**Background**

A systems integrator fits programmable camera arms into customers' studios and inspection halls. Each site has its own layout, and many move the arm between sets. It needs a six-axis industrial arm with a camera mount, on a wheeled platform that drives itself. Some sites will bolt the arm to a foundation instead. We build about 40 a year.

**Goals**

- Carry 6 kg at the tool flange, with its centre of mass up to 150 mm beyond the flange and 100 mm off its axis.
- Reach at least 1.35 m from the turning axis of the base to the wrist centre, and turn ±150° about that axis.
- On a foundation: 100°/s on the three main axes and 200°/s on the wrist.
- On the platform, without floor anchors: 40°/s on the main axes, steady with the arm stretched in any direction.
- Roll at 0.5 m/s over bumps and hollows of 5 mm.
- Hold still when the power fails. Each axis can then be freed by hand, one at a time.

**Constraints**

- Passes a doorway 1.6 m wide and 2.0 m high, with the arm upright and the forearm pointing along the platform.
- At most 400 kg complete.
- Tool flange to ISO 9409-1-50-4-M6. The camera has a 1/4-20 UNC socket, weighs 0.7 kg with its lens and is 122 mm wide.
- Foundations have four M16 anchors on a 320 mm square.
- Supply: 220 V three-phase, 16 A; the arm may draw 5.5 kW. The integrator's cabinet holds the contactor, safety relay and computer. Stops are of category 1.
- Indoor use on level floors.
- Works cost: €25,000 at most, with tooling paid back within the first year.
- The maker is a small machine builder with two fitters and no budget for hard tooling.

---

## What the load asks of each axis

I estimate the moving links at 18 kg for the lower arm, 25 for the elbow, 7 for the forearm and 5 for the wrist. With links of 710 and 620 mm, and the payload 292 mm beyond the wrist centre, the static moments with the arm stretched level are:

- Elbow, with the links' centres of mass estimated: 25 x 0.02 + 7 x 0.48 + 5 x 0.68 + 6 x 0.912 = 12.7 kg m, or 125 N m.
- Shoulder: (18 x 0.355 + 43 x 0.71 + 12.7) x 9.81 = 487 N m.
- About the turret's axis, 150 mm further back: 577 N m. This is what tries to tip the platform.
- Bend and roll: 6 x 9.81 x 0.309 = 18 N m, and about 21 with the wrist's own weight.
- Flange: 6 x 9.81 x 0.1 = 6 N m.

Reach is 150 + 710 + √(620² + 140²) = 1,496 mm; the 140 is the forearm's height above the elbow axis.

## Choices that shape the arm

| Question | Taken | Rejected, and why |
|---|---|---|
| What carries the rig during a shot | Four screw feet | Its casters: they trail by 40 mm, so a side load can swing them and shift the camera |
| Shoulder's gravity load | Motor and reducer alone | A balancer: 487 N m is within the reducer's rated 780, so it would add cost for nothing |
| Where the harness twists | 600 mm along the turret's axis, partly below the deck | All above the deck: clip and loop leave under 360 mm, or over 416°/m at ±150°; the cables bear 360 |
| Bend motor | In the forearm, with a belt | On the bend axis: it would stand at least 189 mm out from the middle; the belt's cover ends at 96 |
| Main links | Sand castings | Milled from solid: the lower arm's envelope, 918 x 242 x 141, is 85 kg of billet |

## Six drives from three motors

| Axis | Static load, N m | Motor | Reduction | Rated / peak, N m | Speed |
|---|---|---|---|---|---|
| Turret | acceleration only | 1.5 kW | 98/30 gears x 36.75 | 690 / 2,000 | 120°/s |
| Shoulder | 487 | 1.5 kW | 153 | 780 / 1,960 | 110°/s |
| Elbow | 125 | 1.5 kW | 126 | 410 / 1,020 | 130°/s |
| Roll | 21 | 400 W | 80 | 63 / 137 | 220°/s |
| Bend | 21 | 200 W | 80 | 34 / 74 | 220°/s |
| Flange | 6 | 200 W | 50 | 16 / 34 | 350°/s |

The fastest motor turns at 220 x 80 / 6 = 2,933 rpm, of 3,000. The six add up to 5.3 kW at their shafts. A 400 W motor on the elbow would give 1.27 x 126 = 160 N m before losses, too close to 125, so the elbow takes the shoulder's motor. That is one type to stock for three axes, at the price of 8.3 kg carried at the elbow.

Cycloidal reducers drive the main axes, and their own main bearings carry the links. The turret's is hollow, so its motor stands beside the axis and the cables go through the middle. Strain wave gears keep the wrist small. The roll gear's bearing bears 156 N m, but the forearm can bring 410 at peak. A ball bearing 105 mm further out takes about two thirds of that. Some 137 N m are left, by estimate; the split must be worked out from both bearings' stiffness and play.

Every motor of the arm has a spring-applied brake. At the shoulder it holds 12 x 153 = 1,836 N m.

The pulleys of the bend belt could draw in a finger. A fixed nylon cover therefore closes them and the belt in, down to the forearm's side. Its two screws need a key.

## A platform that rolls, then stands

The feet stand at ±600 by ±365 mm. The two sprung drive wheels bear 540 N each, so at 330 kg the platform resists (3,237 - 1,080) x 0.365 = 787 N m over its feet, of which the stretched arm takes 577. Motion uses up part of the rest, so on the platform the drive holds the main axes to 45°/s and 60°/s². The jacks stay down beside the feet as outriggers, 552 mm out. Their casters can swing inward to 512, where the platform resists 1,104 N m.

To roll, four trailer jacks with casters are cranked down 6 mm, which lifts the feet clear. Two driven wheels hang on sprung swing arms. Springs keep them on the floor: with the deck raised they can still rise about 16 mm and drop 8. Fixed wheels would lose grip in a hollow.

## Pieces at forty a year

No moulds or dies can be paid for. Castings need only patterns and core boxes; the rest is mostly sawn, laser-cut, milled, turned or printed.

| Pieces | Material | Process | What it asks of the shape |
|---|---|---|---|
| Frame rails, channels | S235 | Sawn, drilled, welded | Square ends; sleeves where bolts cross a tube |
| Deck plates, wheel hangers, harness bracket | S235 | Laser-cut; the bracket bent | Flat outlines |
| Turret, lower arm, elbow housing, forearm, wrist head | A356 | Sand cast, milled | 1 to 1.5° draft, 3 mm stock, cored rooms |
| Base | Grey iron | Sand cast, milled | The same; its weight sits low |
| Centre gear, pinion | 16MnCr5 | Hobbed, case-hardened, ground | Run-out for the hob |
| Roll plate, housing and hub | 6061-T6 | Turned | Round, with seats cut in few chuckings |
| Axles, pivot pins, cable tube, trunnion | C45 | Turned | Round |
| Tool flange | Stainless 303 | Turned | ISO hole pattern |
| Camera cage, belt cover, boxes, cable clamps | PA12 | Printed in nylon powder | Little: no draft, no tooling |

Motor and reducer seats on the shoulder and elbow are cut in one set-up, within 0.03 mm of each other. Motors, reducers, bearings, belt, jacks, feet, wheels, gear motors and servo drive are bought.

## Eleven cables through one axis

The harness runs up a tube of 44 mm bore. Clips 600 mm apart hold its ends, so ±165° gives 165 / 0.6 = 275°/m. Below the lower clip it turns in a still loop of 48 mm radius, guarded by a bracket. Six cables then climb the outside of the lower arm, where they can be reached without opening a joint. Clamps and slit bushes take the pull.

On the base, a selector picks one axis and a button opens its brake while held. A 24 V battery can feed it when the mains are off. One of 2 Ah is to come with each arm, with its charger; a brake takes 0.6 A at most, so it lasts 3 hours. The link must be held up first. Otherwise it falls, so a label of 60 x 40 mm, stuck on the box beside the button, is to say: "Prop or sling the arm first. It falls." Battery, charger and label aren't in the model yet.

## Building and servicing it

1. Weld and paint the platform; fit feet, jacks and wheel drives.
2. Join the turret to its reducer and the base, fit the cable tube, and bolt the base down.
3. Pull the harness through and clip it untwisted, with the turret in mid-range.
4. Add the turret motor, shoulder drive, lower arm, elbow and roll drive.
5. Build the wrist on the bench and close the cover over its belt. Six M8 screws hold it, so it also comes off whole for service.
6. Lead the cables on to their motors, grease, and zero each axis with a 6 mm pin.

## Check against the brief

| Target | Verdict |
|---|---|
| 6 kg payload | Met on static torque at every axis; closest are bend, 21 of 34 N m, and shoulder, 487 of 780 |
| Reach 1.35 m, turn ±150° | Met: 1.496 m, ±165° |
| 100 and 200°/s on a foundation | Missed within 20° of the ends of travel, where the drive holds the main axes to 10°/s; I ask the buyer whether that will do. Met in mid-range: 110 and 220°/s at the slowest axes |
| 40°/s on the platform, steady | Missed near the ends of travel: 45°/s, but 10°/s within 20° of them, which for the shoulder is from 80° forward. I ask the buyer whether 10°/s will do there. Steadiness in a stop to be tested |
| 0.5 m/s | Met: 360°/s on a 200 mm wheel is 0.63 m/s |
| 5 mm bumps and hollows | Missed, and to be tested: the driven wheels travel 16 up and 8 down, but the feet clear the floor by only 6. A caster in a hollow and a foot over a bump take 5 + 5 = 10, so the jacks must lift further and the wheels' struts reach lower, where their springs press less; the tipping sum must then be redone and the wheels' grip tested |
| Hold and hand release | Hold met: six brakes, the shoulder's good for 1,836 N m against 487. Release of one axis at a time is met with the mains on, but missed with them off until the 24 V battery is added. That must be plugged in, so the user must keep it charged and beside the base |
| Doorway 1.6 x 2.0 m | Met: 1.38 m over the crank grips, 1.73 m high when raised to roll |
| 400 kg | 330 kg estimated; to be weighed |
| Flange, camera, anchors | Met: four M6 on 50 mm; a cage 176 mm wide inside, with a 1/4-20 screw; four holes for M16 on a 320 mm square, though a foundation also needs a pit, as told below. The flange's rim is 63 mm across, as in the standard; one of 70 would keep off tools that centre on it |
| 220 V, 5.5 kW | 220 V met. Power to be tested: with losses, all six motors at full output would draw more than 5.5 kW, so moves must be planned within it. The wheels run only while the arm stands |
| Category 1 stop | Drive brakes on a ramp before power is cut; to be tested with the cabinet |
| €25,000 | Not costed, nor is the tooling's payback over the first 40 arms: both must be, from quotes. Served by one motor type on three axes, sand castings and no hard tooling |

These weak spots remain:

- The platform never sees the arm's full speed, even with its feet anchored: their studs bear only an estimated 250 N m of the turret's reaction.
- On the platform the shoulder must stop at 100° forward, because the arm would meet the jacks from about 104°. The drive's safe position limit does this; the front buffer lies beyond that point.
- A foundation needs a pit 260 mm deep, as the harness bracket hangs 251.5 mm below the base. The brief names only anchors, so I ask the buyer whether sites can have one. The bracket, now carried by the deck, also needs a plate of its own there.
- The camera has no lead; it runs on its own battery.

Still to do, and not yet in the model that follows:

1. The lift for rolling: the jacks' travel, the struts' reach and their springs.
2. The buyer's answers on speed near the ends of travel and on the pit.
3. The bracket's plate for foundations, the 24 V battery with its charger, and the label.
4. The load on the roll bearings, and the costing.

The release waits for all four.

design.py (build123d, millimetres) builds the pieces and their assembly, and ends with product, the parts list, where each made piece names the folder of its shop programs. Its other words: bodies: what moves as one, the first standing still; joins: how the copies of a body hold; joints: a tree, each at 0 in the pose drawn; stops: copies that meet at the end of a range; loops: pins that close a linkage; couples: gears, screws, belts and cables; springs: their two ends; cables: drawn only; order: each copy with the way it comes from, and how far; show: about six seconds of the product at work; yearly: how many are made in a year; spec: the ratings, loads, sizes and flows of such a product; drives: what moves each axis; tools: tool points with their payload; tolerances: datums, sizes and fits that matter, by piece. Part 1 of 6:

FILE: design.py
"""Six-axis camera arm on a wheeled steel platform."""

import functools
import math
from dataclasses import dataclass
from types import SimpleNamespace as Sizes

from build123d import *


# ---------------------------------------------------------------- axes
DECK_TOP = 300
TURRET_Z = 170  # underside of the turret above the deck
SHOULDER_Z = 335  # axis 2 above the turret's underside
SHOULDER_OFFSET = 150  # axis 2 ahead of axis 1
ARM_LENGTH = 710  # axis 2 to axis 3
ELBOW_OFFSET = 140  # axis 3 to axis 4
FOREARM_LENGTH = 620  # axis 3 to the wrist centre
FLANGE_DROP = 142  # wrist centre to the tool flange
TURRET_ANGLE = 50
RANGES = {"turret": (-165, 165), "shoulder": (-80, 140), "elbow": (-120, 80), "roll": (-170, 170), "bend": (-120, 120), "flange": (-180, 180)}
BEND_ANGLE = 90
# Each axis is zeroed by a pin through two reamed holes, axis 6 through the fork of a tab
ZERO = Sizes(pin=6, turret=(199, 207), turret_angle=-120, shoulder=141, elbow=98, roll=48, bend=54)  # radii; on the turret also its angle, and where axis 1 then stands

# ---------------------------------------------------------------- shop sizes
DRAFT = 1.5  # degrees on sand castings
STOCK = 3  # machining stock on castings
LEAD = 0.5  # lead-in chamfer
EDGE = 0.4  # break of the cut edges that a hand meets
SLIP = 0.04  # taken off a pilot's diameter
PRESS = 0.02  # interference of a pressed ring or key
FLOAT = 0.5  # end play of a bearing's loose outer ring
PILOT = 0.02  # taken off the pilots that centre a motor in its reducer
RUN = 0.1  # running gap inside bought units
POINT = 140  # drill point angle
PITCH = {3: 0.5, 4: 0.7, 5: 0.8, 6: 1, 8: 1.25, 10: 1.5, 12: 1.75, 16: 2, 20: 2.5, 25: 1.5}
TAP_DRILL = {3: 2.5, 4: 3.3, 5: 4.2, 6: 5, 8: 6.8, 10: 8.5, 12: 10.2, 16: 14, 25: 23.5}
CLEAR = {3: 3.4, 4: 4.5, 5: 5.5, 6: 6.6, 8: 9, 10: 11, 12: 13.5, 16: 17.5, 20: 22}
CAP_HEAD = {3: (5.5, 2.5), 4: (7, 3), 5: (8.5, 4), 6: (10, 5), 8: (13, 6), 10: (16, 8), 12: (18, 10)}  # ISO 4762: head, key
HEX = {8: (13, 5.3, 6.8, 9.2), 10: (16, 6.4, 8.4, 11.4), 12: (18, 7.5, 10.8, 14), 16: (24, 10, 14.8, 19.6), 20: (30, 12.5, 18, 18)}  # flats, bolt head, nut, lock nut
WASHER = {5: (5.3, 10, 1), 6: (6.4, 12, 1.6), 10: (10.5, 20, 2), 12: (13, 24, 2.5), 16: (17, 30, 3)}  # ISO 7089
KEY = {14: (5, 5, 3), 22: (6, 6, 3.5), 25: (8, 7, 4)}  # DIN 6885 by shaft: width, height, depth in the shaft
O_RING = Sizes(cord=3, groove_w=4, groove_depth=2.3)
FACE_O_RING = 56  # bore of the groove in a face that closes a reducer's middle
CARRIER_O_RING = 116  # the same under axis 1, outside its grease outlet
POWER, SIGNAL, THIN, TRUNK = 8.5, 7, 5, 14  # diameters of the cables
SQUEEZE = 0.4  # of a cable in what grips it

# ---------------------------------------------------------------- platform
DECK = Sizes(length=1250, width=950, plate=10)
TUBE = Sizes(side=50, wall=3, r=5)
CRUSH_SLEEVES = {10: Sizes(d=18, wall=3), 20: Sizes(d=25, wall=2)}  # by bolt: they carry its pull through a tube
CHANNEL = Sizes(width=100, height=50, wall=8, root=10)  # under the base's bolts; what is bolted into it keeps clear of root radii up to that size
RAIL_X, RAIL_Y = (DECK.length - TUBE.side) / 2, (DECK.width - TUBE.side) / 2
SPAN = DECK.width - 2 * TUBE.side  # between the side rails
BASE_BOLTS = 320  # square
BAY = DECK.length / 2 - TUBE.side - BASE_BOLTS / 2 - CHANNEL.width / 2  # between a channel and an end rail
BAY_X, BAY_Y = DECK.length / 2 - TUBE.side - BAY / 2, (SPAN + TUBE.side) / 4  # middle of a deck plate
HAND_SLOT = Sizes(x=260, y=155, length=85, width=45)
DECK_HOLES = Sizes(d=10, at=[(380, 125), (333, 125), (380, 225), (333, 235)])
CENTRE_DRAINS = Sizes(d=9, length=120, width=280)  # they empty the room under the base
RAIL_SLOT = Sizes(x=-380, length=44, width=22)
FOOT = Sizes(y=365, d=120, pad=4, disc=14, cone=(84, 36, 34), stud=20, top=322)
BRACKET = Sizes(x=545, length=160, leg=100, wall=6, out=10, bolt=55, foot_bolts=(35, 85), jack_bolts=(25, 83), gusset=72)
JACK = Sizes(plate=(160, 134, 5), plate_z=270, out=67, d=50, crown=170, bottom=182, top=572, leg_d=44, travel=120, rise=10, lift=6, crank_z=540, crank=140, rod=12, grip=(28, 85), pin_z=354, trail=40, wheel=(150, 46), lead=4, swivel=(195, 0, 70, 255))
WHEEL = Sizes(d=200, width=50, tread=14, face=520, hub=56, bore=25)
HANGER = Sizes(plate=10, left=-48, right=201, top=103, corner=30, low=-55, heel=60, toe=12, pivot=(183, 58), bolt_x=17, bolt_y=(37, 75), slot=76)  # a swing arm; places are from the wheel's axis
PIVOT = Sizes(d=20, collar=34, collar_t=7, screw=12, bush=23, bush_l=16.5, flange=30, flange_t=1.5, play=0.3)
PIVOT_BLOCK = Sizes(left=130, right=201, low=40, width=80, notch=(165, 100))  # the notch clears the motor
STRUT = Sizes(eye=(-116, -17), length=150, lean=11, stroke=(-24, 16), width=24, pin=12, screw=8, tube=26, rod=10, piston=(48, 56))
COIL = Sizes(wire=4, d=45, turns=8, seat=23, fitted=100, free=145, rate=5.4)  # with the drive's own weight it loads the tyre with 540 N
STRUT_BLOCK = Sizes(length=60, width=64, height=74)
GEARBOX = Sizes(length=120, below=52, above=85, width=87, worm=50, bolts=85, sleeve=40, flange=72, motor=60, motor_length=86, driver=(70, 48, 25))  # worm gear, size 050
SCRAPER = Sizes(x=188, z=20, bar=20, reach=43, length=76, height=25, thick=12)
END_WASHER = Sizes(d=40, thick=4)
DRIVE = Sizes(x=450, y=-280, length=366, width=230, sink=50, case=100, top=135, step=30)
PAD = Sizes(x=385, y=-254, length=350, width=256, thick=25)
RESISTOR = Sizes(x=156, y=-361, angle=104, length=310, width=60, height=28, feet=10)
LINE_PLUG = Sizes(length=40, width=24, height=18, on_deck=(86, -340), on_resistor=(-45, 0), angle=-134)  # the grey trunk ends in two of them
BATTERY = Sizes(x=-255, y=-300, length=56, width=22, height=34, cell=(14.5, 50), pitch=17)

# ---------------------------------------------------------------- bought drives
LARGE_MOTOR = Sizes(flange=130, corner=165, flange_t=12, bolts=145, screw=8, pilot=110, pilot_l=6, shaft=22, shaft_l=55, key=36, body=112, chamfer=22, stator=150, brake=26, length=195, cap=68, rotor=(62, 100), socket=129, plug=60)
ROLL_MOTOR = Sizes(flange=60, corner=80, flange_t=7, bolts=70, screw=5, pilot=50, pilot_l=3, shaft=14, shaft_l=30, key=16, body=60, chamfer=18, stator=85, brake=38, length=145, cap=52, rotor=(32, 58), socket=70, plug=35)
WRIST_MOTOR = Sizes(**{**vars(ROLL_MOTOR), "stator": 60, "brake": 36, "length": 116, "rotor": (32, 34), "socket": 48})
# Reducers: z = 0 is the back of the flange, the output points to +z. bolts and out_bolts: count, circle, thread; motor: where the motor's flange lies.
TURRET_GEAR = Sizes(flange=250, flange_t=20, body=199, front=52, spigot=199, spigot_l=10, out=170, out_z=62, bolts=(16, 230, 10), out_bolts=(9, 142, 12), thread=20, hollow=54, ratio=36.75)
SHOULDER_GEAR = Sizes(flange=222, flange_t=18, body=190, front=60, spigot=190, spigot_l=12, out=160, out_z=70, bolts=(16, 206, 8), out_bolts=(10, 116, 12), thread=20, hollow=0, motor=-34, ratio=153)
ELBOW_GEAR = Sizes(flange=160, flange_t=14, body=133, front=42, spigot=133, spigot_l=12, out=110, out_z=50, bolts=(16, 148, 6), out_bolts=(9, 84, 10), thread=18, hollow=0, motor=-47, ratio=126)
ROLL_GEAR = Sizes(flange=107, flange_t=10, body=86, front=42, spigot=67, spigot_l=4, out=62, out_z=46, bolts=(8, 96, 5), out_bolts=(8, 40, 6), thread=12, motor=-19, ratio=80)
BEND_GEAR = Sizes(flange=92, flange_t=14, body=72, front=26, spigot=40, spigot_l=2, out=46, out_z=30.5, bolts=(8, 82, 5), out_bolts=(8, 28, 5), thread=10, motor=None, ratio=80)
FLANGE_GEAR = Sizes(flange=84, flange_t=4, body=70, front=27, spigot=50, spigot_l=3, out=52, out_z=31, bolts=(12, 77, 3), out_bolts=(8, 42, 4), thread=9, motor=-28, ratio=50)
OUT_PILOT = Sizes(d=20, length=3)  # in the middle of a strain wave gear's output
OUT_DOWEL = Sizes(d=6, length=10, proud=4, depth=5.5, r=18)  # tight in the wrist head; depth: of its hole in the bend gear's output
DRAW_BOLT = Sizes(d=8, length=45, seat=30)  # holds a cycloidal reducer's input gear against the motor's shoulder; seat: past the shaft's end
END_SCREW = Sizes(d=5, length=14, seat=4.5, way=12)  # the same for a wave generator
BEARING_6813, BEARING_6811 = Sizes(bore=65, d=85, width=10), Sizes(bore=55, d=72, width=9)
SEAL = Sizes(bore=50, d=65, width=8)
BUFFER = Sizes(d=30, sleeve=22, length=22, seat=10, screw=12, thread=21)  # its sleeve stands in a counterbore, which takes the shear off the screw
BUSH = Sizes(wall=2, lip=2, web=6)  # rubber linings of the cable ways; slit ones with a web grip the cables
PULLEY = Sizes(teeth=30, d=46.6, flange=54, width=14, belt=9, back=2.2, centres=150, x=77)  # HTD 5M, belt 450 long

# ---------------------------------------------------------------- base
BASE = Sizes(foot=380, foot_r=30, foot_t=22, d=370, height=166, wall=9, floor=(88, 100), box_x=295, box_w=200, box_h=140, under=84, register=4, stop=(140, 26), drains=(6, 260))
BASE_WINDOW = Sizes(z=68, width=140, height=70, bolts=(160, 92), plate=(176, 108, 4), socket=25, aux=(-48, 14), grease=(-52, -22), earth=(-34, -22))
# Rectangular heavy-duty connectors, sizes 10 B and 6 B: neither plug enters the other's socket
POWER_SOCKET = Sizes(u=0, width=43, flange=93, flange_t=4.5, hole=(35, 60), screws=(32, 83), length=73, height=29, hood=57, gland=46)
SIGNAL_SOCKET = Sizes(**{**vars(POWER_SOCKET), "u": 48, "flange": 80, "hole": (35, 48), "screws": (32, 70), "length": 60, "hood": 44, "gland": 26})
POWER_GLAND = Sizes(thread=40, pitch=1.5, engaged=8, length=28, insert=32, insert_l=14, circle=21)  # M40; its insert grips each of the six motor cables
BASE_CLIP = Sizes(x=150, bore=34, band=1.5, width=15, reach=28, screw=6)  # holds the harness under the well
# The harness twists straight along axis 1, between a clip under the deck and one on the turret's upright
HARNESS = Sizes(twist=600, bend=48, slot=44, arch=(102, 230))  # free length between the clips; radius of the bundle's middle line; width of its way through the deck; its headings over the turret's clip and under the roof
HARNESS_CLIP = Sizes(z=277, bore=40, band=2, width=15, reach=34, screw=6, pad=20)  # z: of the upper one, on the turret
HARNESS_BRACKET = Sizes(width=90, thick=6, r=8, corner=6)  # carries the lower clip; its foot guards the loop under it
CLIP_R = HARNESS_CLIP.bore / 2 + HARNESS_CLIP.band  # from axis 1 to the foot of a clip
LOW_CLIP_Z = DECK_TOP + TURRET_Z + HARNESS_CLIP.z - HARNESS_CLIP.width - HARNESS.twist
LOOP_Z = LOW_CLIP_Z - HARNESS_CLIP.width / 2  # centre of the loop under the deck
LOOP_ANGLE = math.degrees(math.asin(BASE_CLIP.reach / HARNESS.bend))  # it comes up in line with the base's clip
GREASE_OUTLET = Sizes(r=52, angle=-60, slot=(6, 3), screw=8, drop=19, reach=18, hose=6, plug=10)  # under the first reducer
BOARD_BOX = Sizes(x=245, length=196, width=60, height=92, wall=2.5, screws=84, hole=(-62, 24))
BOARD = Sizes(length=120, width=50, thick=1.6, r=2, y=15, holes=(110, 42), hole=3.2, standoff=10, inlet=(9, -16), brakes=(9, 16), backup=(44, -17), stop=(-30.5, -20), release=(55, 0), spare=(43, 18.5), plug=12)
# Brake release by hand, in the board box's rear wall: a selector picks one axis, a button opens its brake while it is held, and a socket takes a 24 V battery when the mains have failed
RELEASE = Sizes(z=70, nut=2.5, play=0.4, step=30, tick=(12, 16, 0.8))  # step: degrees from one position of the selector to the next
SELECTOR = Sizes(y=20, thread=10, pitch=0.75, flats=14, bush=7, d=26, depth=18, peg=(3, 9.5), spindle=6, out=18, knob=(20, 14))
BUTTON = Sizes(y=-16, thread=16, pitch=1, flats=19, bezel=(20, 5), depth=28, cap=13, stroke=2)
INLET = Sizes(y=54, thread=12, pitch=1, flats=15, bezel=(16, 10), depth=12)
CABLE_TUBE = Sizes(d=50, bore=44, flange=85, flange_t=6, bolts=(4, 75, 5), above=4)

# ---------------------------------------------------------------- turret
TURRET = Sizes(rim=420, rim_t=20, step=384, step_z=34, body=364, wall=10, boss=133, left=-102, right=-30, plate=16, ledge=175, chin=(-186, 130), tail=(186, 150), mark=149, lug=35, ring=(136, 34))
TURRET_SCOOP = [(-54, 474), (-35, 440), (-29, 372), (0, 296), (55, 224), (105, 176), (150, 134), (195, 104)]  # edge of the front rib, x and z
TURRET_WINDOW = Sizes(x=5, z=82, width=54, height=32)
TURRET_LIFT = Sizes(angles=(-22, 158), r=186, d=34, top=50, screw=12, niche=56)  # bosses for two DIN 580 eye bolts, with room for their rings
TURRET_RIB = Sizes(right=-76, edge=[(-163, 30), (-168, 95), (-198, 170)])  # the upright's front edge runs on down to the disc; y and z
TURRET_LUG = Sizes(x=-116, z=170, width=25, height=20, front=-205)  # under the front buffer
TURRET_RUN_OUT = Sizes(depth=1, height=9, ramp=7, front=-155)  # a cast groove at the upright's foot, in which its faced side ends without a ridge
TURRET_BRACKET = Sizes(angle=204, r=180.5, z=(86, 113), screw=6)  # holes for a cable bracket
TURRET_WAY = Sizes(y=40, z=208, d=44)  # cable way through the upright
GEARS = Sizes(module=1.5, wheel=98, pinion=30, backlash=0.1, z=37, width=20, angle=50, bolts=(6, 86, 5), pilot=62)
GEAR_CENTRES = GEARS.module * (GEARS.wheel + GEARS.pinion) / 2
CHAMBER = Sizes(d=170, roof=61, dome=74, pad=92, sill=90, bevel=1, pinion=60, pinion_floor=20, ports=(72, (-30, -75)))
SHOULDER_SEAT = -74  # x of the reducer's seat in the upright
SHOULDER_STOPS = Sizes(r=142, angles=(154, -94))  # from straight up, forward
TURRET_STOP_R = 152

# ---------------------------------------------------------------- lower arm
ARM_ROWS = [(0, -167, -135, 112), (24, -168, -139, 109), (120, -241, -155, 90), (190, -242, -156, 76), (510, -242, -156, 76), (710, -173, -135, 78), (738, -162, -133, 70)]  # z, outer x, inner x, half depth
ARM = Sizes(wall=7, r=10, inner=-104, hub=120, hub_face=-168, well=150, top_hub=88, top_face=-150, top_back=-164, top_well=112, lug=160, post=(116, 134), post_half=14, top_lug=122, top_lug_z=(-22, 8), tab=12, register=5, tie=(-123, 165))
POST_RIBS = Sizes(foot=66, heel=9, depth=16, thick=10)  # the upper stop of axis 3 leans on a gusset and stands on a rib inside the arm, which both reach the side walls
CLAMP = Sizes(z=(215, 390), x=-245, y=25, span=70, pitch=9.2, width=18, height=12)

# ---------------------------------------------------------------- elbow
ELBOW = Sizes(barrel=100, left=-102, right=70, half=105, low=68, top=212, wall=8, left_wall=14, end_wall=20, floor=104, seat=-80, mark=112, bore=84)
ELBOW_SCOOP = [(11, -110), (18, -67), (50, 0), (80, 48)]  # edge of the skirt round the motor, x and z
ELBOW_STOPS = [(108, -5), (123, -44)]  # radius, angle from straight up
ELBOW_WAYS = Sizes(arm=(-20, 158, 44), wrist=(-75, 187, 24), box=(-10, 150, 30))  # across, height, diameter
ARM_LANES = [(spot, SIGNAL if k % 2 else POWER) for k, spot in enumerate([(10, -6), (10, 6), (0, -12), (-10, -6), (0, 12), (-10, 6)])]  # the six cables of the arm in a round way
WRIST_LANES = [((-5, 0), POWER), ((5, 0), SIGNAL)]
ELBOW_COVER = Sizes(window=(96, 82), bolts=(112, 92), plate=(126, 106, 2), z=148)
EARTH = Sizes(screw=5, lug=1, reach=18, deck=(-215, -25), base=(122, 176), boss=(16, 3), arm=45, elbow=[(80, 110), (60, 84)])  # ring terminals and their places
JUNCTION = Sizes(y=-10, z=146, length=100, height=94, depth=84, wall=3, bolts=(74, 68), ways=(50, 68))
ROLL_PLATE = Sizes(d=108, thick=14, spigot=5)
# The housing's ball bearing stands 105 ahead of the gear's crossed roller bearing, and takes two thirds of the forearm's moment off it: of 410 N m, under 140 are left for a bearing of 156
ROLL_HOUSING = Sizes(flange=138, flange_t=10, d=118, length=160, nose=106, bore=80, step=52, play=0.3, bolts=(8, 128, 5))  # its bearing centres it before the screws are tightened
ROLL_HUB = Sizes(flange=144, flange_t=14, length=116, floor=10, bore=52, spigot=64, screw=8, plug=12, dowel=(6, 16, 8))  # dowel: diameter, length, depth

# ---------------------------------------------------------------- forearm and wrist
FOREARM = Sizes(flange_t=12, neck=40, collar=44, flare=(310, 205), half=59, high=51, cheek=61, gap=47, crotch=95, wall=6, side=9, window=68, bolts=(86, 60), way=(226, 44, 26), access=56)
WRIST_PLATE = Sizes(length=104, height=78, thick=8, r=6, slide=5)
FOREARM_COVER = Sizes(length=100, height=78, thick=2)
BELT_COVER = Sizes(front=-52, rear=209, half=(52, 43), r=(36, 8), height=37, wall=2.5, post=14, floor=6, screws=[(72, -40), (72, 40)])  # a fixed guard; places are from axis 5, half and r at its front and rear
FOREARM_CLIP = Sizes(bore=15, band=1, width=12, reach=14, screw=4)
DISTRIBUTOR = Sizes(length=40, width=36, power=18, signal=12, plug=25, lane=9)  # the wrist motors' leads plug into two of them, one on the other
BEND_LEADS, FLANGE_LEADS = [((-8, side * 4), THIN) for side in (-1, 1)], [((3, side * 3.5), THIN) for side in (-1, 1)]  # in the forearm's bush, and loose in the trunnion
HEAD = Sizes(half=44, depth=45, top=75, bottom=-73, crown=24, r=8, room=(35, 38), room_r=5, mouth_r=14, posts=20, roof=11, bore=38, inner=36.5, boss=(58, 2), bolts=(72, 74), dowels=[(39.5, 12), (-39.5, 0)])
END_PLATE = Sizes(thick=28, r=6, plug_z=11, counterbore=8)
ZERO_TAB = Sizes(width=14, play=0.12, thick=6, r=1, sunk=2, z=9, screw=5, head=8, over=3)  # in a slot in the end plate's rear face; head: behind its screw; over: past the pin
TRUNNION = Sizes(bore=28, spigot=5, play=0.3, collar=59, bolts=(6, 46, 4))  # its bearing centres it before the screws are tightened
BEARING_CAP = Sizes(d=92, bore=66, thick=3, bolts=(6, 82, 4))
TOOL_FLANGE = Sizes(d=63, thick=10, bolts=(4, 50, 6), recess=31.5, recess_depth=6.5, pin=6)  # ISO 9409-1-50-4-M6
CAGE = Sizes(width=204, height=203, depth=80, bar=14, top=10, roof=120, shoulder=52, r=8)
CAMERA = Sizes(left=-77, right=45, front=-22, back=30, shoulder=68, top=93, lens_z=40, lens=66, lens_length=72)
TRIPOD = Sizes(d=6.35, pitch=1.27, engaged=5, head=(14, 3))  # 1/4-20 UNC


# ================================================================ features
UP = (Align.CENTER, Align.CENTER, Align.MIN)
FACING = {"+Z": ((1, 0, 0), (0, 0, 1)), "-Z": ((1, 0, 0), (0, 0, -1)), "+X": ((0, 1, 0), (1, 0, 0)), "-X": ((0, -1, 0), (-1, 0, 0)), "+Y": ((-1, 0, 0), (0, 1, 0)), "-Y": ((1, 0, 0), (0, -1, 0))}
MIDDLE = [(0, 0)]


def facing(way, x=0, y=0, z=0):
    """A face that looks that way; on upright faces the second coordinate is the height."""
    return Plane((x, y, z), *FACING[way])


def shifted(plane, u=0, v=0, w=0, turn=0):
    """The plane, moved and turned in its own coordinates."""
    return Plane(plane.location * Location((u, v, w), (0, 0, turn)))


def polar(r, angle):
    return r * math.cos(math.radians(angle)), r * math.sin(math.radians(angle))


def ring(count, circle, start=None):
    return [polar(circle / 2, (180 / count if start is None else start) + 360 * k / count) for k in range(count)]


def corners(length, width):
    return [(sx * length / 2, sy * width / 2) for sx, sy in ((1, 1), (-1, 1), (-1, -1), (1, -1))]


def tangent(point, centre, r, side):
    """Where a line from the point touches the circle."""
    du, dv = point[0] - centre[0], point[1] - centre[1]
    u, v = polar(r, math.degrees(math.atan2(dv, du) + side * math.acos(r / math.hypot(du, dv))))
    return centre[0] + u, centre[1] + v


@dataclass
class Cut:
    """One row of a piece's table of machined features: at each spot on a face, so large and so deep."""

    kind: str
    on: Plane
    spots: list
    size: object
    depth: float
    through: bool = False
    cored: float = 0  # diameter that is open already
    lead: float = 0


def drilled(on, spots, d, depth, through=True):
    return Cut("drill", on, spots, d, depth, through)


def tapped(on, spots, thread, depth, through=False):
    return Cut("tap", on, spots, thread, depth, through)


def reamed(on, spots, d, depth, through=False):
    return Cut("ream", on, spots, d, depth, through)


def bored(on, d, depth, spots=MIDDLE, cored=0, through=False):
    return Cut("bore", on, spots, d, depth, through, cored)


def seat(on, d, depth, cored=0, through=False, lead=LEAD):
    """An H7 bore for a pilot or ring, with its lead-in."""
    return Cut("bore", on, MIDDLE, d, depth, through, cored, lead)


def pocket(on, length, width, r, depth, spots=MIDDLE, through=True):
    return Cut("pocket", on, spots, (length, width, r), depth, through)


def faced(on, length, width, stock=STOCK + 1):
    """All that stands above the face, over that area."""
    return Cut("face", on.offset(stock), MIDDLE, (length, width), stock)


def relief(on, inner, outer, depth):
    """The ring between two diameters, taken down."""
    return Cut("groove", on, MIDDLE, ((inner + outer) / 2, (outer - inner) / 2), depth)


def broken(on, openings=False):
    """The square edges round the faces in that plane, taken off at 45 degrees; openings: also round those that a finger enters."""
    return Cut("edge", on, MIDDLE, EDGE, EDGE, openings)


def sunk(on, spots, d, lead=EDGE):
    """The mouths of holes of that diameter, broken with a countersink."""
    return Cut("sink", on, spots, d, d / 2 + lead)


def both_mouths(low, high, spots, d):
    return {"top mouths": sunk(facing("+Z", z=high), spots, d), "lower mouths": sunk(facing("-Z", z=low), [(u, -v) for u, v in spots], d)}


def both_faces(low, high, openings=False):
    return {"top edges": broken(facing("+Z", z=high), openings), "lower edges": broken(facing("-Z", z=low), openings)}


def stop_holes(name, on, spots):
    return {f"seats of the {name}": bored(on, BUFFER.sleeve, BUFFER.seat, spots), name: tapped(on.offset(-BUFFER.seat), spots, BUFFER.screw, BUFFER.thread)}


def o_ring_groove(on, bore):
    return Cut("groove", on, MIDDLE, (bore + O_RING.groove_w, O_RING.groove_w), O_RING.groove_depth)


def chamfered(points):
    """An outline of (r, z); a third number chamfers that corner."""
    out = []
    for before, here, after in zip([points[-1], *points], points, [*points[1:], points[0]]):
        for other in (before, after) if len(here) > 2 else (None,):
            k = here[2] / math.dist(here[:2], other[:2]) if other else 0
            out.append((here[0] + (other[0] - here[0]) * k, here[1] + (other[1] - here[1]) * k) if other else here)
    return out


def profile(points, plane=Plane.XZ):
    return plane * Face(Wire.make_polygon([(*p, 0) for p in points]))


def round_body(points, at=Plane.XY):
    return at * Solid.revolve(profile(chamfered(points)), 360, Axis.Z)


def rod(d, z0, z1, at=Plane.XY):
    return Solid.make_cylinder(d / 2, z1 - z0, at.offset(z0))


def block(x0, x1, y0, y1, z0, z1):
    return Solid.make_box(x1 - x0, y1 - y0, z1 - z0, Plane((x0, y0, z0)))


def rounded(points, radii, plane=Plane.XY):
    """A polygon with a radius at each corner (0: sharp)."""
    face = profile(points, Plane.XY)
    for point, r in zip(points, radii):
        if r:
            face = face.fillet_2d(r, [face.vertices().sort_by_distance((*point, 0))[0]])
    return plane * face


def oblong(length, width, r, plane=Plane.XY):
    with BuildSketch(mode=Mode.PRIVATE) as sketch:
        SlotOverall(length, width) if 2 * r >= width else RectangleRounded(length, width, r)
    return plane * sketch.face()


def cutter(cut):
    """What one spot of that feature takes away."""
    slope = math.tan(math.radians(90 - POINT / 2))
    if cut.kind == "face":
        return block(-cut.size[0] / 2, cut.size[0] / 2, -cut.size[1] / 2, cut.size[1] / 2, -cut.depth, 0)
    if cut.kind == "pocket":
        return Solid.extrude(oblong(*cut.size), (0, 0, -cut.depth))
    if cut.kind == "groove":
        inner, outer = (cut.size[0] - cut.size[1]) / 2, (cut.size[0] + cut.size[1]) / 2
        return round_body([(inner, 0), (outer, 0), (outer, -cut.depth), (inner, -cut.depth)])
    if cut.kind == "sink":
        return round_body([(0, 5), (cut.depth + 2, 5), (cut.depth + 2, 2), (0, -cut.depth)])
    r = cut.size / 2
    wall = [(r + cut.lead, 0), (r, -cut.lead)] if cut.lead else [(r, 0)]
    if cut.through or cut.kind == "bore":
        floor = [(r, -cut.depth), (0, -cut.depth)]
    elif cut.kind == "drill":
        floor = [(r, -cut.depth), (0, -cut.depth - r * slope)]
    else:
        core, end = pilot_hole(cut)
        floor = [(r, -cut.depth), (core / 2, -cut.depth), (core / 2, -end), (0, -end - core / 2 * slope)]
    return round_body([(0, 0), *wall, *floor])


def pilot_hole(cut):
    """Diameter and depth of the drill that goes before a tap or reamer."""
    return (TAP_DRILL[cut.size], cut.depth + 3 * PITCH[cut.size]) if cut.kind == "tap" else (math.floor(cut.size) - 0.2, cut.depth + 1.5)


def places(cut, above=0):
    return [cut.on.location * Pos(u, v, above) for u, v in cut.spots]


def machine(table):
    """Cuts a table of features into the piece that is being built."""
    for cut in table.values():
        tool = cutter(cut)
        add([place * tool for place in places(cut)], mode=Mode.SUBTRACT)


def traced(edge, start=0, end=1):
    """An edge as lines and arcs."""
    if edge.geom_type in (GeomType.LINE, GeomType.CIRCLE):
        return [edge]
    a, *between, b = (edge @ (start + (end - start) * k / 4) for k in range(5))
    line, middle = Edge.make_line(a, b), (start + end) / 2
    trace = line if line.distance_to(between[1]) < 0.01 else Edge.make_three_point_arc(a, between[1], b)
    return [trace] if max(map(trace.distance_to, between)) < 0.02 else traced(edge, start, middle) + traced(edge, middle, end)


def rims(part, cut, turn=(75, 100)):
    """The runs of edges in that row's plane at which the skin turns down by so many degrees; the metal lies on their left."""
    up, beside, runs = cut.on.z_dir, {}, []
    for face in part.faces():
        for edge in face.edges():
            beside.setdefault(edge, []).append(face)
    for face in part.faces().filter_by(cut.on):
        if face.normal_at().dot(up) > 0 and abs(cut.on.to_local_coords(face.center()).Z) < 0.01:
            for wire in [face.outer_wire(), *[wire for wire in face.inner_wires() if cut.through and wire.length > 60]]:
                found = [[]]
                for edge in (edge for edge in wire.edges() if edge.length > EDGE):
                    wall = next(other for other in beside[edge] if other != face)
                    if all(turn[0] < up.get_signed_angle(wall.normal_at(edge @ t), edge % t) < turn[1] for t in (0.1, 0.5, 0.9)):
                        found[-1] += traced(edge)
                    else:
                        found.append([])
                runs += [found[-1] + found[0], *found[1:-1]] if found[1:] else found
    return [run for run in runs if sum(edge.length for edge in run) > 10]


def break_edges(part, table):
    """Sweeps a chamfer along the edges of a table, on the piece that is being built."""
    for cut in table.values():
        for run in rims(part, cut):
            edge = max(run, key=lambda edge: edge.length)
            across = Plane(edge @ 0.5, (edge % 0.5).cross(cut.on.z_dir), -(edge % 0.5))
            wedge = profile([(-1.5 * cut.size, cut.size / 2), (cut.size, cut.size / 2), (cut.size, -2 * cut.size)], across)
            add(Solid.sweep(wedge, Wire(run), transition=Transition.RIGHT), mode=Mode.SUBTRACT)


def threads(table):
    """The tapped holes of a bought unit, for the product's list."""
    return [{"male": False, "d": c.size, "pitch": PITCH[c.size], "from": list(p.position), "to": list((p * Pos(0, 0, -c.depth)).position)} for c in table.values() if c.kind == "tap" for p in places(c)]


def drafted_section(u0, u1, half, r, plane):
    """A rounded box section, widest at the parting (v = 0)."""
    lean = half * math.tan(math.radians(DRAFT))
    return rounded([(u0, 0), (u0 + lean, -half), (u1 - lean, -half), (u1, 0), (u1 - lean, half), (u0 + lean, half)], (0, r, r, 0, r, r), plane)


def lofted(faces, ruled=True):
    return Solid.make_loft([face.outer_wire() for face in faces], ruled)


def keyway(shaft, z0, z1):
    """A hub's keyway on +x, DIN 6885."""
    width, height, depth = KEY[shaft]
    return block(0, shaft / 2 - depth + height + 0.3, -width / 2, width / 2, z0, z1)


def key_seat(shaft, length, z):
    """A shaft's keyseat on +x, about z."""
    width, _, depth = KEY[shaft]
    return pocket(Plane((shaft / 2, 0, z), (0, 0, 1), (1, 0, 0)), length, width - PRESS, (width - PRESS) / 2, depth, through=False)


def involute_teeth(teeth):
    """Spur teeth of 20 degrees, one centred on +x."""
    pitch_r = GEARS.module * teeth / 2
    base_r, root_r, tip_r = pitch_r * math.cos(math.radians(20)), pitch_r - 1.25 * GEARS.module, pitch_r + GEARS.module
    involute = lambda r: math.degrees(math.tan(a := math.acos(min(base_r / r, 1))) - a)
    half = lambda r: 90 / teeth - math.degrees(GEARS.backlash / 2 / pitch_r) + involute(pitch_r) - involute(r)
    at = lambda r, angle: Vector(*polar(r, angle))
    radii, edges = (root_r, pitch_r, tip_r), []
    for k in range(teeth):
        a, step = 360 * k / teeth, 360 / teeth
        edges += [
            Edge.make_three_point_arc(*[at(r, a - half(r)) for r in radii]),
            Edge.make_three_point_arc(at(tip_r, a - half(tip_r)), at(tip_r, a), at(tip_r, a + half(tip_r))),
            Edge.make_three_point_arc(*[at(r, a + half(r)) for r in radii[::-1]]),
            Edge.make_three_point_arc(at(root_r, a + half(root_r)), at(root_r, a + step / 2), at(root_r, a + step - half(root_r))),
        ]
    return Face(Wire(edges))


# ================================================================ platform
def frame_tube(length):
    with BuildPart() as tube:
        with BuildSketch(Plane.YZ):
            RectangleRounded(TUBE.side, TUBE.side, TUBE.r)
            RectangleRounded(TUBE.side - 2 * TUBE.wall, TUBE.side - 2 * TUBE.wall, TUBE.r - TUBE.wall, mode=Mode.SUBTRACT)
        extrude(amount=length / 2, both=True)
    return tube.part


RAIL_TOP = facing("+Z", z=TUBE.side / 2)
BRACKET_Y = DECK.width / 2 + BRACKET.out  # outer face of a jack bracket
CRUSH_LENGTH = TUBE.side - TUBE.wall


def sleeved(name, spots, bolt):
    """Holes for a bolt through a rail: its sleeve drops through the top wall and stands on the lower one."""
    return {f"sleeves of the {name}": drilled(RAIL_TOP, spots, CRUSH_SLEEVES[bolt].d + 0.5, TUBE.wall), name: drilled(RAIL_TOP, spots, CLEAR[bolt], TUBE.side)}


SIDE_RAIL_HOLES = sleeved("jack brackets", [(end * BRACKET.x + side * BRACKET.bolt, 0) for end in (-1, 1) for side in (-1, 1)], 10)
SIDE_RAIL_CUTS = {"slot": pocket(RAIL_TOP, RAIL_SLOT.length, RAIL_SLOT.width, RAIL_SLOT.width / 2, TUBE.wall, [(RAIL_SLOT.x, 0)])}
SIDE_RAIL_EDGES = {"top edges": broken(RAIL_TOP, True)}
END_RAIL_HOLES = sleeved("levelling feet", [(-FOOT.y, 0), (FOOT.y, 0)], FOOT.stud) | sleeved("jack brackets", [(side * (BRACKET_Y - BRACKET.foot_bolts[1]), 0) for side in (-1, 1)], 10)
HANGER_Y = SPAN / 2  # inner face of a wheel hanger
CHANNEL_HOLES = {
    "base bolts": drilled(facing("-Z"), [(-BASE_BOLTS / 2, 0), (BASE_BOLTS / 2, 0)], CLEAR[16], CHANNEL.wall),
    "earth screw": tapped(facing("-Z"), [EARTH.deck], EARTH.screw, CHANNEL.wall, True),  # left bare of paint
}
CHANNEL_CUTS = {"hanger slots": pocket(facing("-Z"), HANGER.slot, CLEAR[10], CLEAR[10] / 2, CHANNEL.wall, corners(2 * HANGER_Y - sum(HANGER.bolt_y), 2 * HANGER.bolt_x))}
CHANNEL_EDGES = {"edges of the back and its slots": broken(facing("-Z"), True)}


def make_side_rail():
    with BuildPart() as rail:
        add(frame_tube(DECK.length))
        chamfer(rail.faces().filter_by(Axis.X).edges(), EDGE)  # its ends stay open
        machine(SIDE_RAIL_HOLES | SIDE_RAIL_CUTS)
        break_edges(rail.part, SIDE_RAIL_EDGES)
    return rail.part


def make_end_rail():
    with BuildPart() as rail:
        add(frame_tube(SPAN))
        machine(END_RAIL_HOLES)
    return rail.part


def crush_sleeve(size):
    with BuildPart() as sleeve:
        with BuildSketch(Plane.YZ):
            Circle(size.d / 2)
            Circle(size.d / 2 - size.wall, mode=Mode.SUBTRACT)
        extrude(amount=CRUSH_LENGTH / 2, both=True)
    return sleeve.part


def make_rail_sleeve():
    return crush_sleeve(CRUSH_SLEEVES[10])


def make_foot_sleeve():
    return crush_sleeve(CRUSH_SLEEVES[FOOT.stud])


def make_centre_rail():
    return frame_tube(BAY)


def make_cross_channel():
    with BuildPart() as channel:
        with BuildSketch(Plane.YZ):
            Rectangle(CHANNEL.width, CHANNEL.height, align=(Align.CENTER, Align.MIN))
            with Locations((0, CHANNEL.wall)):
                Rectangle(CHANNEL.width - 2 * CHANNEL.wall, CHANNEL.height, align=(Align.CENTER, Align.MIN), mode=Mode.SUBTRACT)
        extrude(amount=SPAN / 2, both=True)
        machine(CHANNEL_HOLES | CHANNEL_CUTS)
        break_edges(channel.part, CHANNEL_EDGES)
    return channel.part


DECK_PLATE_EDGES, CENTRE_PLATE_EDGES = both_faces(-DECK.plate / 2, DECK.plate / 2, True), both_faces(0, DECK.plate, True)
DECK_PLATE_MOUTHS = both_mouths(-DECK.plate / 2, DECK.plate / 2, [(x - BAY_X, y - BAY_Y) for x, y in DECK_HOLES.at], DECK_HOLES.d)
CENTRE_PLATE_MOUTHS = both_mouths(0, DECK.plate, corners(CENTRE_DRAINS.length, CENTRE_DRAINS.width), CENTRE_DRAINS.d)
HARNESS_SLOT = Rot(0, 0, LOOP_ANGLE) * Pos(HARNESS.bend, 0)  # under the base
HARNESS_SLOT_LENGTH = 2 * HARNESS.bend + HARNESS.slot


def deck_blank():
    with BuildPart() as plate:
        with BuildSketch():
            Rectangle(BAY, (SPAN - TUBE.side) / 2)
            with Locations((-BAY_X, -BAY_Y)):
                with Locations((HAND_SLOT.x, HAND_SLOT.y)):
                    SlotOverall(HAND_SLOT.length, HAND_SLOT.width, rotation=90, mode=Mode.SUBTRACT)
                with Locations(*DECK_HOLES.at):
                    Circle(DECK_HOLES.d / 2, mode=Mode.SUBTRACT)
                with Locations((BRACKET.x - BRACKET.bolt, BRACKET_Y - BRACKET.foot_bolts[1])):
                    Circle(CLEAR[10] / 2, mode=Mode.SUBTRACT)
        extrude(amount=DECK.plate / 2, both=True)
    return plate.part


def make_deck_plate():
    with BuildPart() as plate:
        add(deck_blank())
        break_edges(plate.part, DECK_PLATE_EDGES)
        machine(DECK_PLATE_MOUTHS)
    return plate.part


def centre_blank():
    with BuildPart() as plate:
        with BuildSketch():
            Rectangle(BASE_BOLTS - CHANNEL.width, SPAN)
            with GridLocations(CENTRE_DRAINS.length, CENTRE_DRAINS.width, 2, 2):
                Circle(CENTRE_DRAINS.d / 2, mode=Mode.SUBTRACT)
            with Locations(HARNESS_SLOT):
                SlotOverall(HARNESS_SLOT_LENGTH, HARNESS.slot, mode=Mode.SUBTRACT)
        extrude(amount=DECK.plate)
    return plate.part


def make_centre_plate():
    with BuildPart() as plate:
        add(centre_blank())
        break_edges(plate.part, CENTRE_PLATE_EDGES)
        machine(CENTRE_PLATE_MOUTHS)
    return plate.part


# The harness bracket's origin is on axis 1, at the centre plate's underside; x runs along the slot
HARNESS_FOOT = Sizes(z=LOOP_Z - HARNESS.bend - CLIP_R - DECK_TOP + DECK.plate, toe=2 * HARNESS.bend + CLIP_R)
HARNESS_BRACKET_HOLES = {"clip screw": tapped(facing("+X", -CLIP_R, -HARNESS_CLIP.reach, LOW_CLIP_Z - DECK_TOP + DECK.plate), MIDDLE, HARNESS_CLIP.screw, HARNESS_BRACKET.thick, True)}


def make_harness_bracket():
    thick, r, floor, toe = HARNESS_BRACKET.thick, HARNESS_BRACKET.r, HARNESS_FOOT.z, HARNESS_FOOT.toe
    section = [(-CLIP_R, 0), (-CLIP_R, floor), (toe, floor), (toe, floor - thick), (-CLIP_R - thick, floor - thick), (-CLIP_R - thick, 0)]
    with BuildPart() as bracket:
        extrude(rounded(section, (0, r, 0, 0, r + thick, 0), Plane.XZ), HARNESS_BRACKET.width / 2, both=True)
        fillet(bracket.edges().filter_by(Axis.Z).group_by(Axis.X)[-1], HARNESS_BRACKET.corner)
        machine(HARNESS_BRACKET_HOLES)
    return bracket.part


BRACKET_HOLES = {
    "foot": drilled(facing("-Z"), [(side * BRACKET.bolt, -y) for side in (-1, 1) for y in BRACKET.foot_bolts], CLEAR[10], BRACKET.wall),
    "jack": drilled(facing("-Y"), [(side * BRACKET.bolt, z) for side in (-1, 1) for z in BRACKET.jack_bolts], CLEAR[10], BRACKET.wall),
}


def make_jack_bracket():
    leg, wall = BRACKET.leg, BRACKET.wall
    with BuildPart() as bracket:
        with BuildSketch(Plane.YZ):
            Polygon((0, 0), (leg, 0), (leg, wall), (wall, wall), (wall, leg), (0, leg), align=None)
        extrude(amount=BRACKET.length / 2, both=True)
        machine(BRACKET_HOLES)
    return bracket.part


def make_gusset():
    leg, toe = BRACKET.gusset, 8
    with BuildPart() as gusset:
        with BuildSketch():
            Polygon((toe, 0), (leg, 0), (leg, toe), (toe, leg), (0, leg), (0, toe), align=None)
        extrude(amount=BRACKET.wall)
    return gusset.part


# Each drive wheel hangs on a sprung swing arm: it follows the floor from 14 below the feet to 10 above them
BLOCK_TOP = DECK_TOP - CHANNEL.wall - WHEEL.d / 2  # a channel's underside, above the wheel's axis
HANGER_BOLTS = {end: [(end * BASE_BOLTS / 2 + side * HANGER.bolt_x, y) for side in (-1, 1) for y in HANGER.bolt_y] for end in (-1, 1)}  # of the strut block and the pivot block
GEARBOX_BOLTS = ring(4, GEARBOX.bolts)
AXLE_COLLAR = 34
STRUT_TOP = tuple(a + b for a, b in zip(STRUT.eye, polar(STRUT.length, 90 + STRUT.lean)))
HANGER_HOLES = {"strut": tapped(facing("+Z", z=HANGER.plate), [STRUT.eye], STRUT.screw, HANGER.plate, True)}
HANGER_EDGES = both_faces(0, HANGER.plate, True)


def swing_angle(squeeze):
    """How far the arm rises when its strut is so much shorter."""
    a, b = math.dist(HANGER.pivot, STRUT.eye), math.dist(HANGER.pivot, STRUT_TOP)
    spread = lambda length: math.degrees(math.acos((a * a + b * b - length * length) / (2 * a * b)))
    return spread(STRUT.length) - spread(STRUT.length - squeeze)


def hanger_blank():
    left, right, top, low, toe, (x, z) = HANGER.left, HANGER.right, HANGER.top, HANGER.low, HANGER.toe, STRUT.eye
    outline = [(left, top - HANGER.corner), (left, z + toe), (x - toe, z + toe), (x - toe, z - toe), (left, low), (HANGER.heel, low), (right, 0), (right, top), (left + HANGER.corner, top)]
    with BuildPart() as blank:
        with BuildSketch():
            add(rounded(outline, (12, 12, 10, 10, 20, 20, 6, 6, 12)))
            Circle(AXLE_COLLAR / 2 + 6, mode=Mode.SUBTRACT)
            with Locations(*GEARBOX_BOLTS):
                Circle(CLEAR[8] / 2, mode=Mode.SUBTRACT)
            with Locations(HANGER.pivot):
                Circle(CLEAR[PIVOT.screw] / 2, mode=Mode.SUBTRACT)
        extrude(amount=HANGER.plate)
    return blank.part


def make_wheel_hanger():
    with BuildPart() as hanger:
        add(hanger_blank())
        machine(HANGER_HOLES)
        break_edges(hanger.part, HANGER_EDGES)
    return hanger.part


# The pivot pin points inward from the hanger's inner face
BLOCK_FACES = (PIVOT.collar_t + PIVOT.flange_t, PIVOT.collar_t + PIVOT.flange_t + PIVOT_BLOCK.width)
PIVOT_R, PIVOT_END = (PIVOT.d - SLIP) / 2, BLOCK_FACES[1] + PIVOT.flange_t + PIVOT.play
PIVOT_PIN = [(0, 0), (PIVOT.collar / 2, 0, LEAD), (PIVOT.collar / 2, PIVOT.collar_t, LEAD), (PIVOT_R, PIVOT.collar_t), (PIVOT_R, PIVOT_END, 1), (0, PIVOT_END)]
PIVOT_ENDS = {"outer end": tapped(facing("-Z"), MIDDLE, PIVOT.screw, 24), "inner end": tapped(facing("+Z", z=PIVOT_END), MIDDLE, 8, 20)}


def make_pivot_pin():
    with BuildPart() as pin:
        revolve(profile(chamfered(PIVOT_PIN)), Axis.Z)
        machine(PIVOT_ENDS)
    return pin.part


NOTCH_LENGTH = PIVOT_BLOCK.notch[1] - PIVOT_BLOCK.low + 6

PIVOT_BLOCK_CUTS = {
    "notch": faced(facing("-X", PIVOT_BLOCK.notch[0], sum(BLOCK_FACES) / 2, PIVOT_BLOCK.notch[1] - NOTCH_LENGTH / 2), PIVOT_BLOCK.width + 4, NOTCH_LENGTH, PIVOT_BLOCK.notch[0] - PIVOT_BLOCK.left),
    "rebate for the channel's root": faced(shifted(facing("+Z", PIVOT_BLOCK.right + CHANNEL.root, sum(BLOCK_FACES) / 2, BLOCK_TOP - CHANNEL.root), turn=90), PIVOT_BLOCK.width + 4, 4 * CHANNEL.root, CHANNEL.root),
    "bushes": reamed(facing("-Y", y=BLOCK_FACES[0]), [HANGER.pivot], PIVOT.bush, PIVOT_BLOCK.width, True),
    "bolts": tapped(facing("+Z", z=BLOCK_TOP), HANGER_BOLTS[1], 10, 24),
}
STRUT_BLOCK_HOLES = {
    "bolts": tapped(facing("+Z", z=BLOCK_TOP), HANGER_BOLTS[-1], 10, 24),
    "strut": tapped(facing("-Y", y=STRUT.width), [STRUT_TOP], STRUT.screw, 16),
}


def make_pivot_block():
    with BuildPart() as part:
        with Locations((PIVOT_BLOCK.left, BLOCK_FACES[0], PIVOT_BLOCK.low)):
            Box(PIVOT_BLOCK.right - PIVOT_BLOCK.left, PIVOT_BLOCK.width, BLOCK_TOP - PIVOT_BLOCK.low, align=Align.MIN)
        machine(PIVOT_BLOCK_CUTS)
    return part.part


def make_strut_block():
    with BuildPart() as part:
        with Locations((-BASE_BOLTS / 2, STRUT.width, BLOCK_TOP)):
            Box(STRUT_BLOCK.length, STRUT_BLOCK.width, STRUT_BLOCK.height, align=(Align.CENTER, Align.MIN, Align.MAX))
        machine(STRUT_BLOCK_HOLES)
    return part.part


def make_scraper_arm():
    with BuildPart() as arm:
        Box(SCRAPER.reach, SCRAPER.bar, SCRAPER.bar)
    return arm.part


SCRAPER_HOLES = {"blade": tapped(facing("-Y", y=-SCRAPER.thick / 2), [(-14, 0), (26, 0)], 8, SCRAPER.thick, True)}


def make_scraper():
    with BuildPart() as scraper:
        Box(SCRAPER.length, SCRAPER.thick, SCRAPER.height)
        machine(SCRAPER_HOLES)
    return scraper.part


# The axle points outward from the gearbox's outer face
AXLE_IN, AXLE_SHOULDER, AXLE_OUT = 1 - GEARBOX.width, WHEEL.face - WHEEL.width - HANGER_Y, WHEEL.face - HANGER_Y - 1
AXLE_R = (WHEEL.bore - SLIP) / 2
AXLE = [(0, AXLE_IN), (AXLE_R, AXLE_IN, 1), (AXLE_R, 0), (AXLE_COLLAR / 2, 0, LEAD), (AXLE_COLLAR / 2, AXLE_SHOULDER, LEAD), (AXLE_R, AXLE_SHOULDER), (AXLE_R, AXLE_OUT, 1), (0, AXLE_OUT)]
AXLE_KEY, AXLE_KEYS = 32, (AXLE_IN / 2, (AXLE_SHOULDER + AXLE_OUT) / 2)
AXLE_ENDS = {"outer end": tapped(facing("+Z", z=AXLE_OUT), MIDDLE, 8, 20), "inner end": tapped(facing("-Z", z=AXLE_IN), MIDDLE, 8, 20)}
AXLE_CUTS = {f"keyseat {k + 1}": key_seat(WHEEL.bore, AXLE_KEY, z) for k, z in enumerate(AXLE_KEYS)}


def make_wheel_axle():
    with BuildPart() as axle:
        revolve(profile(chamfered(AXLE)), Axis.Z)
        machine(AXLE_ENDS | AXLE_CUTS)
    return axle.part


def make_end_washer():
    with BuildPart() as washer:
        with BuildSketch():
            Circle(END_WASHER.d / 2)
            Circle(CLEAR[8] / 2, mode=Mode.SUBTRACT)
        extrude(amount=END_WASHER.thick)
    return washer.part


def make_drive_pad():
    with BuildPart() as pad:
        with BuildSketch():
            RectangleRounded(PAD.length, PAD.width, 12)
        extrude(amount=PAD.thick)
    return pad.part


# ================================================================ base
LEAN = math.tan(math.radians(DRAFT))
PEDESTAL = TURRET_Z - TURRET_GEAR.out_z  # the carrier's face above the deck
BOARD_SPOTS = [(u, v + BOARD.y) for u, v in corners(BOARD.holes[1], BOARD.holes[0])]
SLOT_LENGTH, SLOT_MIDDLE = GREASE_OUTLET.r - CABLE_TUBE.bore / 2 + GREASE_OUTLET.slot[0], (GREASE_OUTLET.r + CABLE_TUBE.bore / 2) / 2  # from the gap round the cable tube
EARTH_PAD = facing("+Z", *EARTH.base, BASE.foot_t + EARTH.boss[1])
BASE_CUTS = {
    "foot": faced(facing("-Z", x=(BASE.box_x - BASE.foot / 2) / 2), BASE.box_x + BASE.foot / 2 + 10, BASE.foot + 10),
    "bolt holes": drilled(facing("-Z"), corners(BASE_BOLTS, BASE_BOLTS), CLEAR[16], BASE.foot_t),
    "seat of the carrier screws": bored(facing("-Z", z=BASE.under - STOCK), TURRET_GEAR.out, STOCK, cored=CABLE_TUBE.d - 10),
    "cable tube groove": o_ring_groove(facing("-Z", z=BASE.under), FACE_O_RING),
    "cable tube screws": tapped(facing("-Z", z=BASE.under), ring(*CABLE_TUBE.bolts[:2]), CABLE_TUBE.bolts[2], 12),
    "pedestal": bored(facing("+Z", z=PEDESTAL + BASE.register + STOCK), TURRET_GEAR.out + 30, STOCK, cored=CABLE_TUBE.d - 10),
    "carrier register": seat(facing("+Z", z=PEDESTAL + BASE.register), TURRET_GEAR.out, BASE.register, cored=CABLE_TUBE.d - 10),
    "carrier groove": o_ring_groove(facing("+Z", z=PEDESTAL), CARRIER_O_RING),
    "grease slot": pocket(shifted(facing("+Z", z=PEDESTAL), turn=GREASE_OUTLET.angle), SLOT_LENGTH, GREASE_OUTLET.slot[0], GREASE_OUTLET.slot[0] / 2, GREASE_OUTLET.slot[1], [(SLOT_MIDDLE, 0)], False),
    "grease outlet": tapped(facing("-Z", z=BASE.under), [polar(GREASE_OUTLET.r, -GREASE_OUTLET.angle)], GREASE_OUTLET.screw, PEDESTAL - BASE.under, True),
    "cable tube bore": seat(facing("+Z", z=PEDESTAL), CABLE_TUBE.d, PEDESTAL - BASE.under, cored=CABLE_TUBE.d - 10, through=True),
    "carrier screws": drilled(facing("+Z", z=PEDESTAL), [(u, -v) for u, v in ring(*TURRET_GEAR.out_bolts[:2])], CLEAR[12], PEDESTAL - BASE.under),
    "bolt seats": bored(facing("+Z", z=BASE.foot_t), 32, 2, corners(BASE_BOLTS, BASE_BOLTS)),
    "earth pad": bored(EARTH_PAD.offset(STOCK), EARTH.boss[0] + 4, STOCK),
    "earth screw": tapped(EARTH_PAD, MIDDLE, EARTH.screw, 10),  # its pad is left bare of paint
    "zero pin": reamed(facing("+Z", z=BASE.box_h), [polar(ZERO.turret[0], ZERO.turret[1] + ZERO.turret_angle - 90)], ZERO.pin, BASE.wall + 1, True),
    "board box pad": bored(facing("+Z", x=BOARD_BOX.x, y=BOARD_BOX.hole[0], z=BASE.box_h), BOARD_BOX.hole[1], BASE.wall + 3, through=True),
    "standoffs": tapped(facing("+Z", x=BOARD_BOX.x, z=BASE.box_h), BOARD_SPOTS, 3, BASE.wall + 3, True),
    "board box screws": tapped(facing("+Z", x=BOARD_BOX.x, z=BASE.box_h), [(0, -BOARD_BOX.screws), (0, BOARD_BOX.screws)], 4, BASE.wall + 3, True),
}
BASE_REAR = facing("+X", x=BASE.box_x, z=BASE_WINDOW.z)
BASE_HOLES = {
    "drains": drilled(facing("+Z", z=BASE.floor[1]), ring(*BASE.drains), CLEAR[6], BASE.floor[1] - BASE.floor[0]),
    "harness clip": tapped(facing("+Z", z=BASE.floor[1]), [(BASE_CLIP.x, BASE_CLIP.reach)], BASE_CLIP.screw, BASE.floor[1] - BASE.floor[0], True),
    "connector plate screws": tapped(BASE_REAR, corners(*BASE_WINDOW.bolts), 5, BASE.wall + 6, True),
}


BASE_HOLE = CABLE_TUBE.d / 2 - 4  # as cast


@functools.cache
def base_skin():
    r, over, pedestal = BASE.d / 2, BASE.floor[1], PEDESTAL + BASE.register + STOCK
    top_r, box_l, step = r - (BASE.height - BASE.foot_t) * LEAN, BASE.box_x + STOCK + 2, TURRET_GEAR.out / 2 + 11
    with BuildPart() as base:
        extrude(oblong(BASE.foot, BASE.foot, BASE.foot_r, Plane.XY.offset(-STOCK)), BASE.foot_t + STOCK, taper=DRAFT)
        fillet(base.edges().group_by(Axis.Z)[-1], 3)
        add(Solid.make_cone(EARTH.boss[0] / 2 + 0.5, EARTH.boss[0] / 2, EARTH.boss[1] + STOCK, EARTH_PAD.offset(-EARTH.boss[1] - 1)))
        revolve(profile([(0, 0), (r, 0), (r, BASE.foot_t), (top_r, BASE.height), (0, BASE.height)]), Axis.Z)
        with BuildPart() as box:
            extrude(oblong(box_l, BASE.box_w + 8, 6, Plane((box_l / 2, 0, -STOCK))), BASE.box_h + STOCK, taper=DRAFT)
            fillet(box.edges().group_by(Axis.Z)[-1], 2)
        # the well for the reducer, with the pedestal in its middle
        well = [(0, BASE.floor[0]), (BASE_HOLE - 1, BASE.floor[0]), (BASE_HOLE, pedestal), (step - 1, pedestal), (step, over), (top_r - BASE.wall - 2, over), (top_r - BASE.wall, BASE.height), (0, BASE.height)]
        revolve(rounded(well, (0, 0, 0, 0, 4, 5, 0, 0), Plane.XZ), Axis.Z, mode=Mode.SUBTRACT)
        # the stop of axis 1
        extrude(oblong(top_r - 4 - BASE.stop[0], BASE.stop[1], 4, Plane(((top_r - 4 + BASE.stop[0]) / 2, 0, over - 1))), BASE.height - over - 4, taper=DRAFT)
    return base.part


@functools.cache
def base_core():
    """The cable room under the well, which runs on into the rear box."""
    r, under, boss = BASE.d / 2, BASE.floor[0], TURRET_GEAR.out / 2
    inner, wide, end = r - BASE.wall, BASE.box_w - 2 * BASE.wall + 4, BASE.box_x - BASE.wall
    with BuildPart() as room:
        outline = [(0, -STOCK), (inner, -STOCK), (inner - 3, under), (boss - 1, under), (boss - 2, BASE.under - STOCK), (BASE_HOLE, BASE.under - STOCK), (BASE_HOLE - 1, under), (0, under)]
        revolve(rounded(outline, (0, 0, 5, 4, 0, 0, 0, 0), Plane.XZ), Axis.Z)
        for start, width, height in ((120, wide, under - 2), (r + 3, wide - 2, BASE.box_h - BASE.wall)):
            with BuildPart() as bay:
                extrude(oblong(end - start, width, 8, Plane(((end + start) / 2, 0, -STOCK))), height + STOCK, taper=DRAFT)
                fillet(bay.edges().group_by(Axis.Z)[-1], 3)
        extrude(oblong(BASE_WINDOW.width, BASE_WINDOW.height, 12, BASE_REAR.offset(-20)), 30)
        add(block(BASE.box_x, BASE.box_x + 20, -BASE.box_w, BASE.box_w, -STOCK, BASE.height))  # the core gives the rear face, without draft
    return room.part


def make_base():
    with BuildPart() as base:
        add(base_skin())
        add(base_core(), mode=Mode.SUBTRACT)
        machine(BASE_CUTS | BASE_HOLES)
    return base.part


# ================================================================ turret
SHOULDER = (-SHOULDER_OFFSET, SHOULDER_Z)  # y, z on the turret
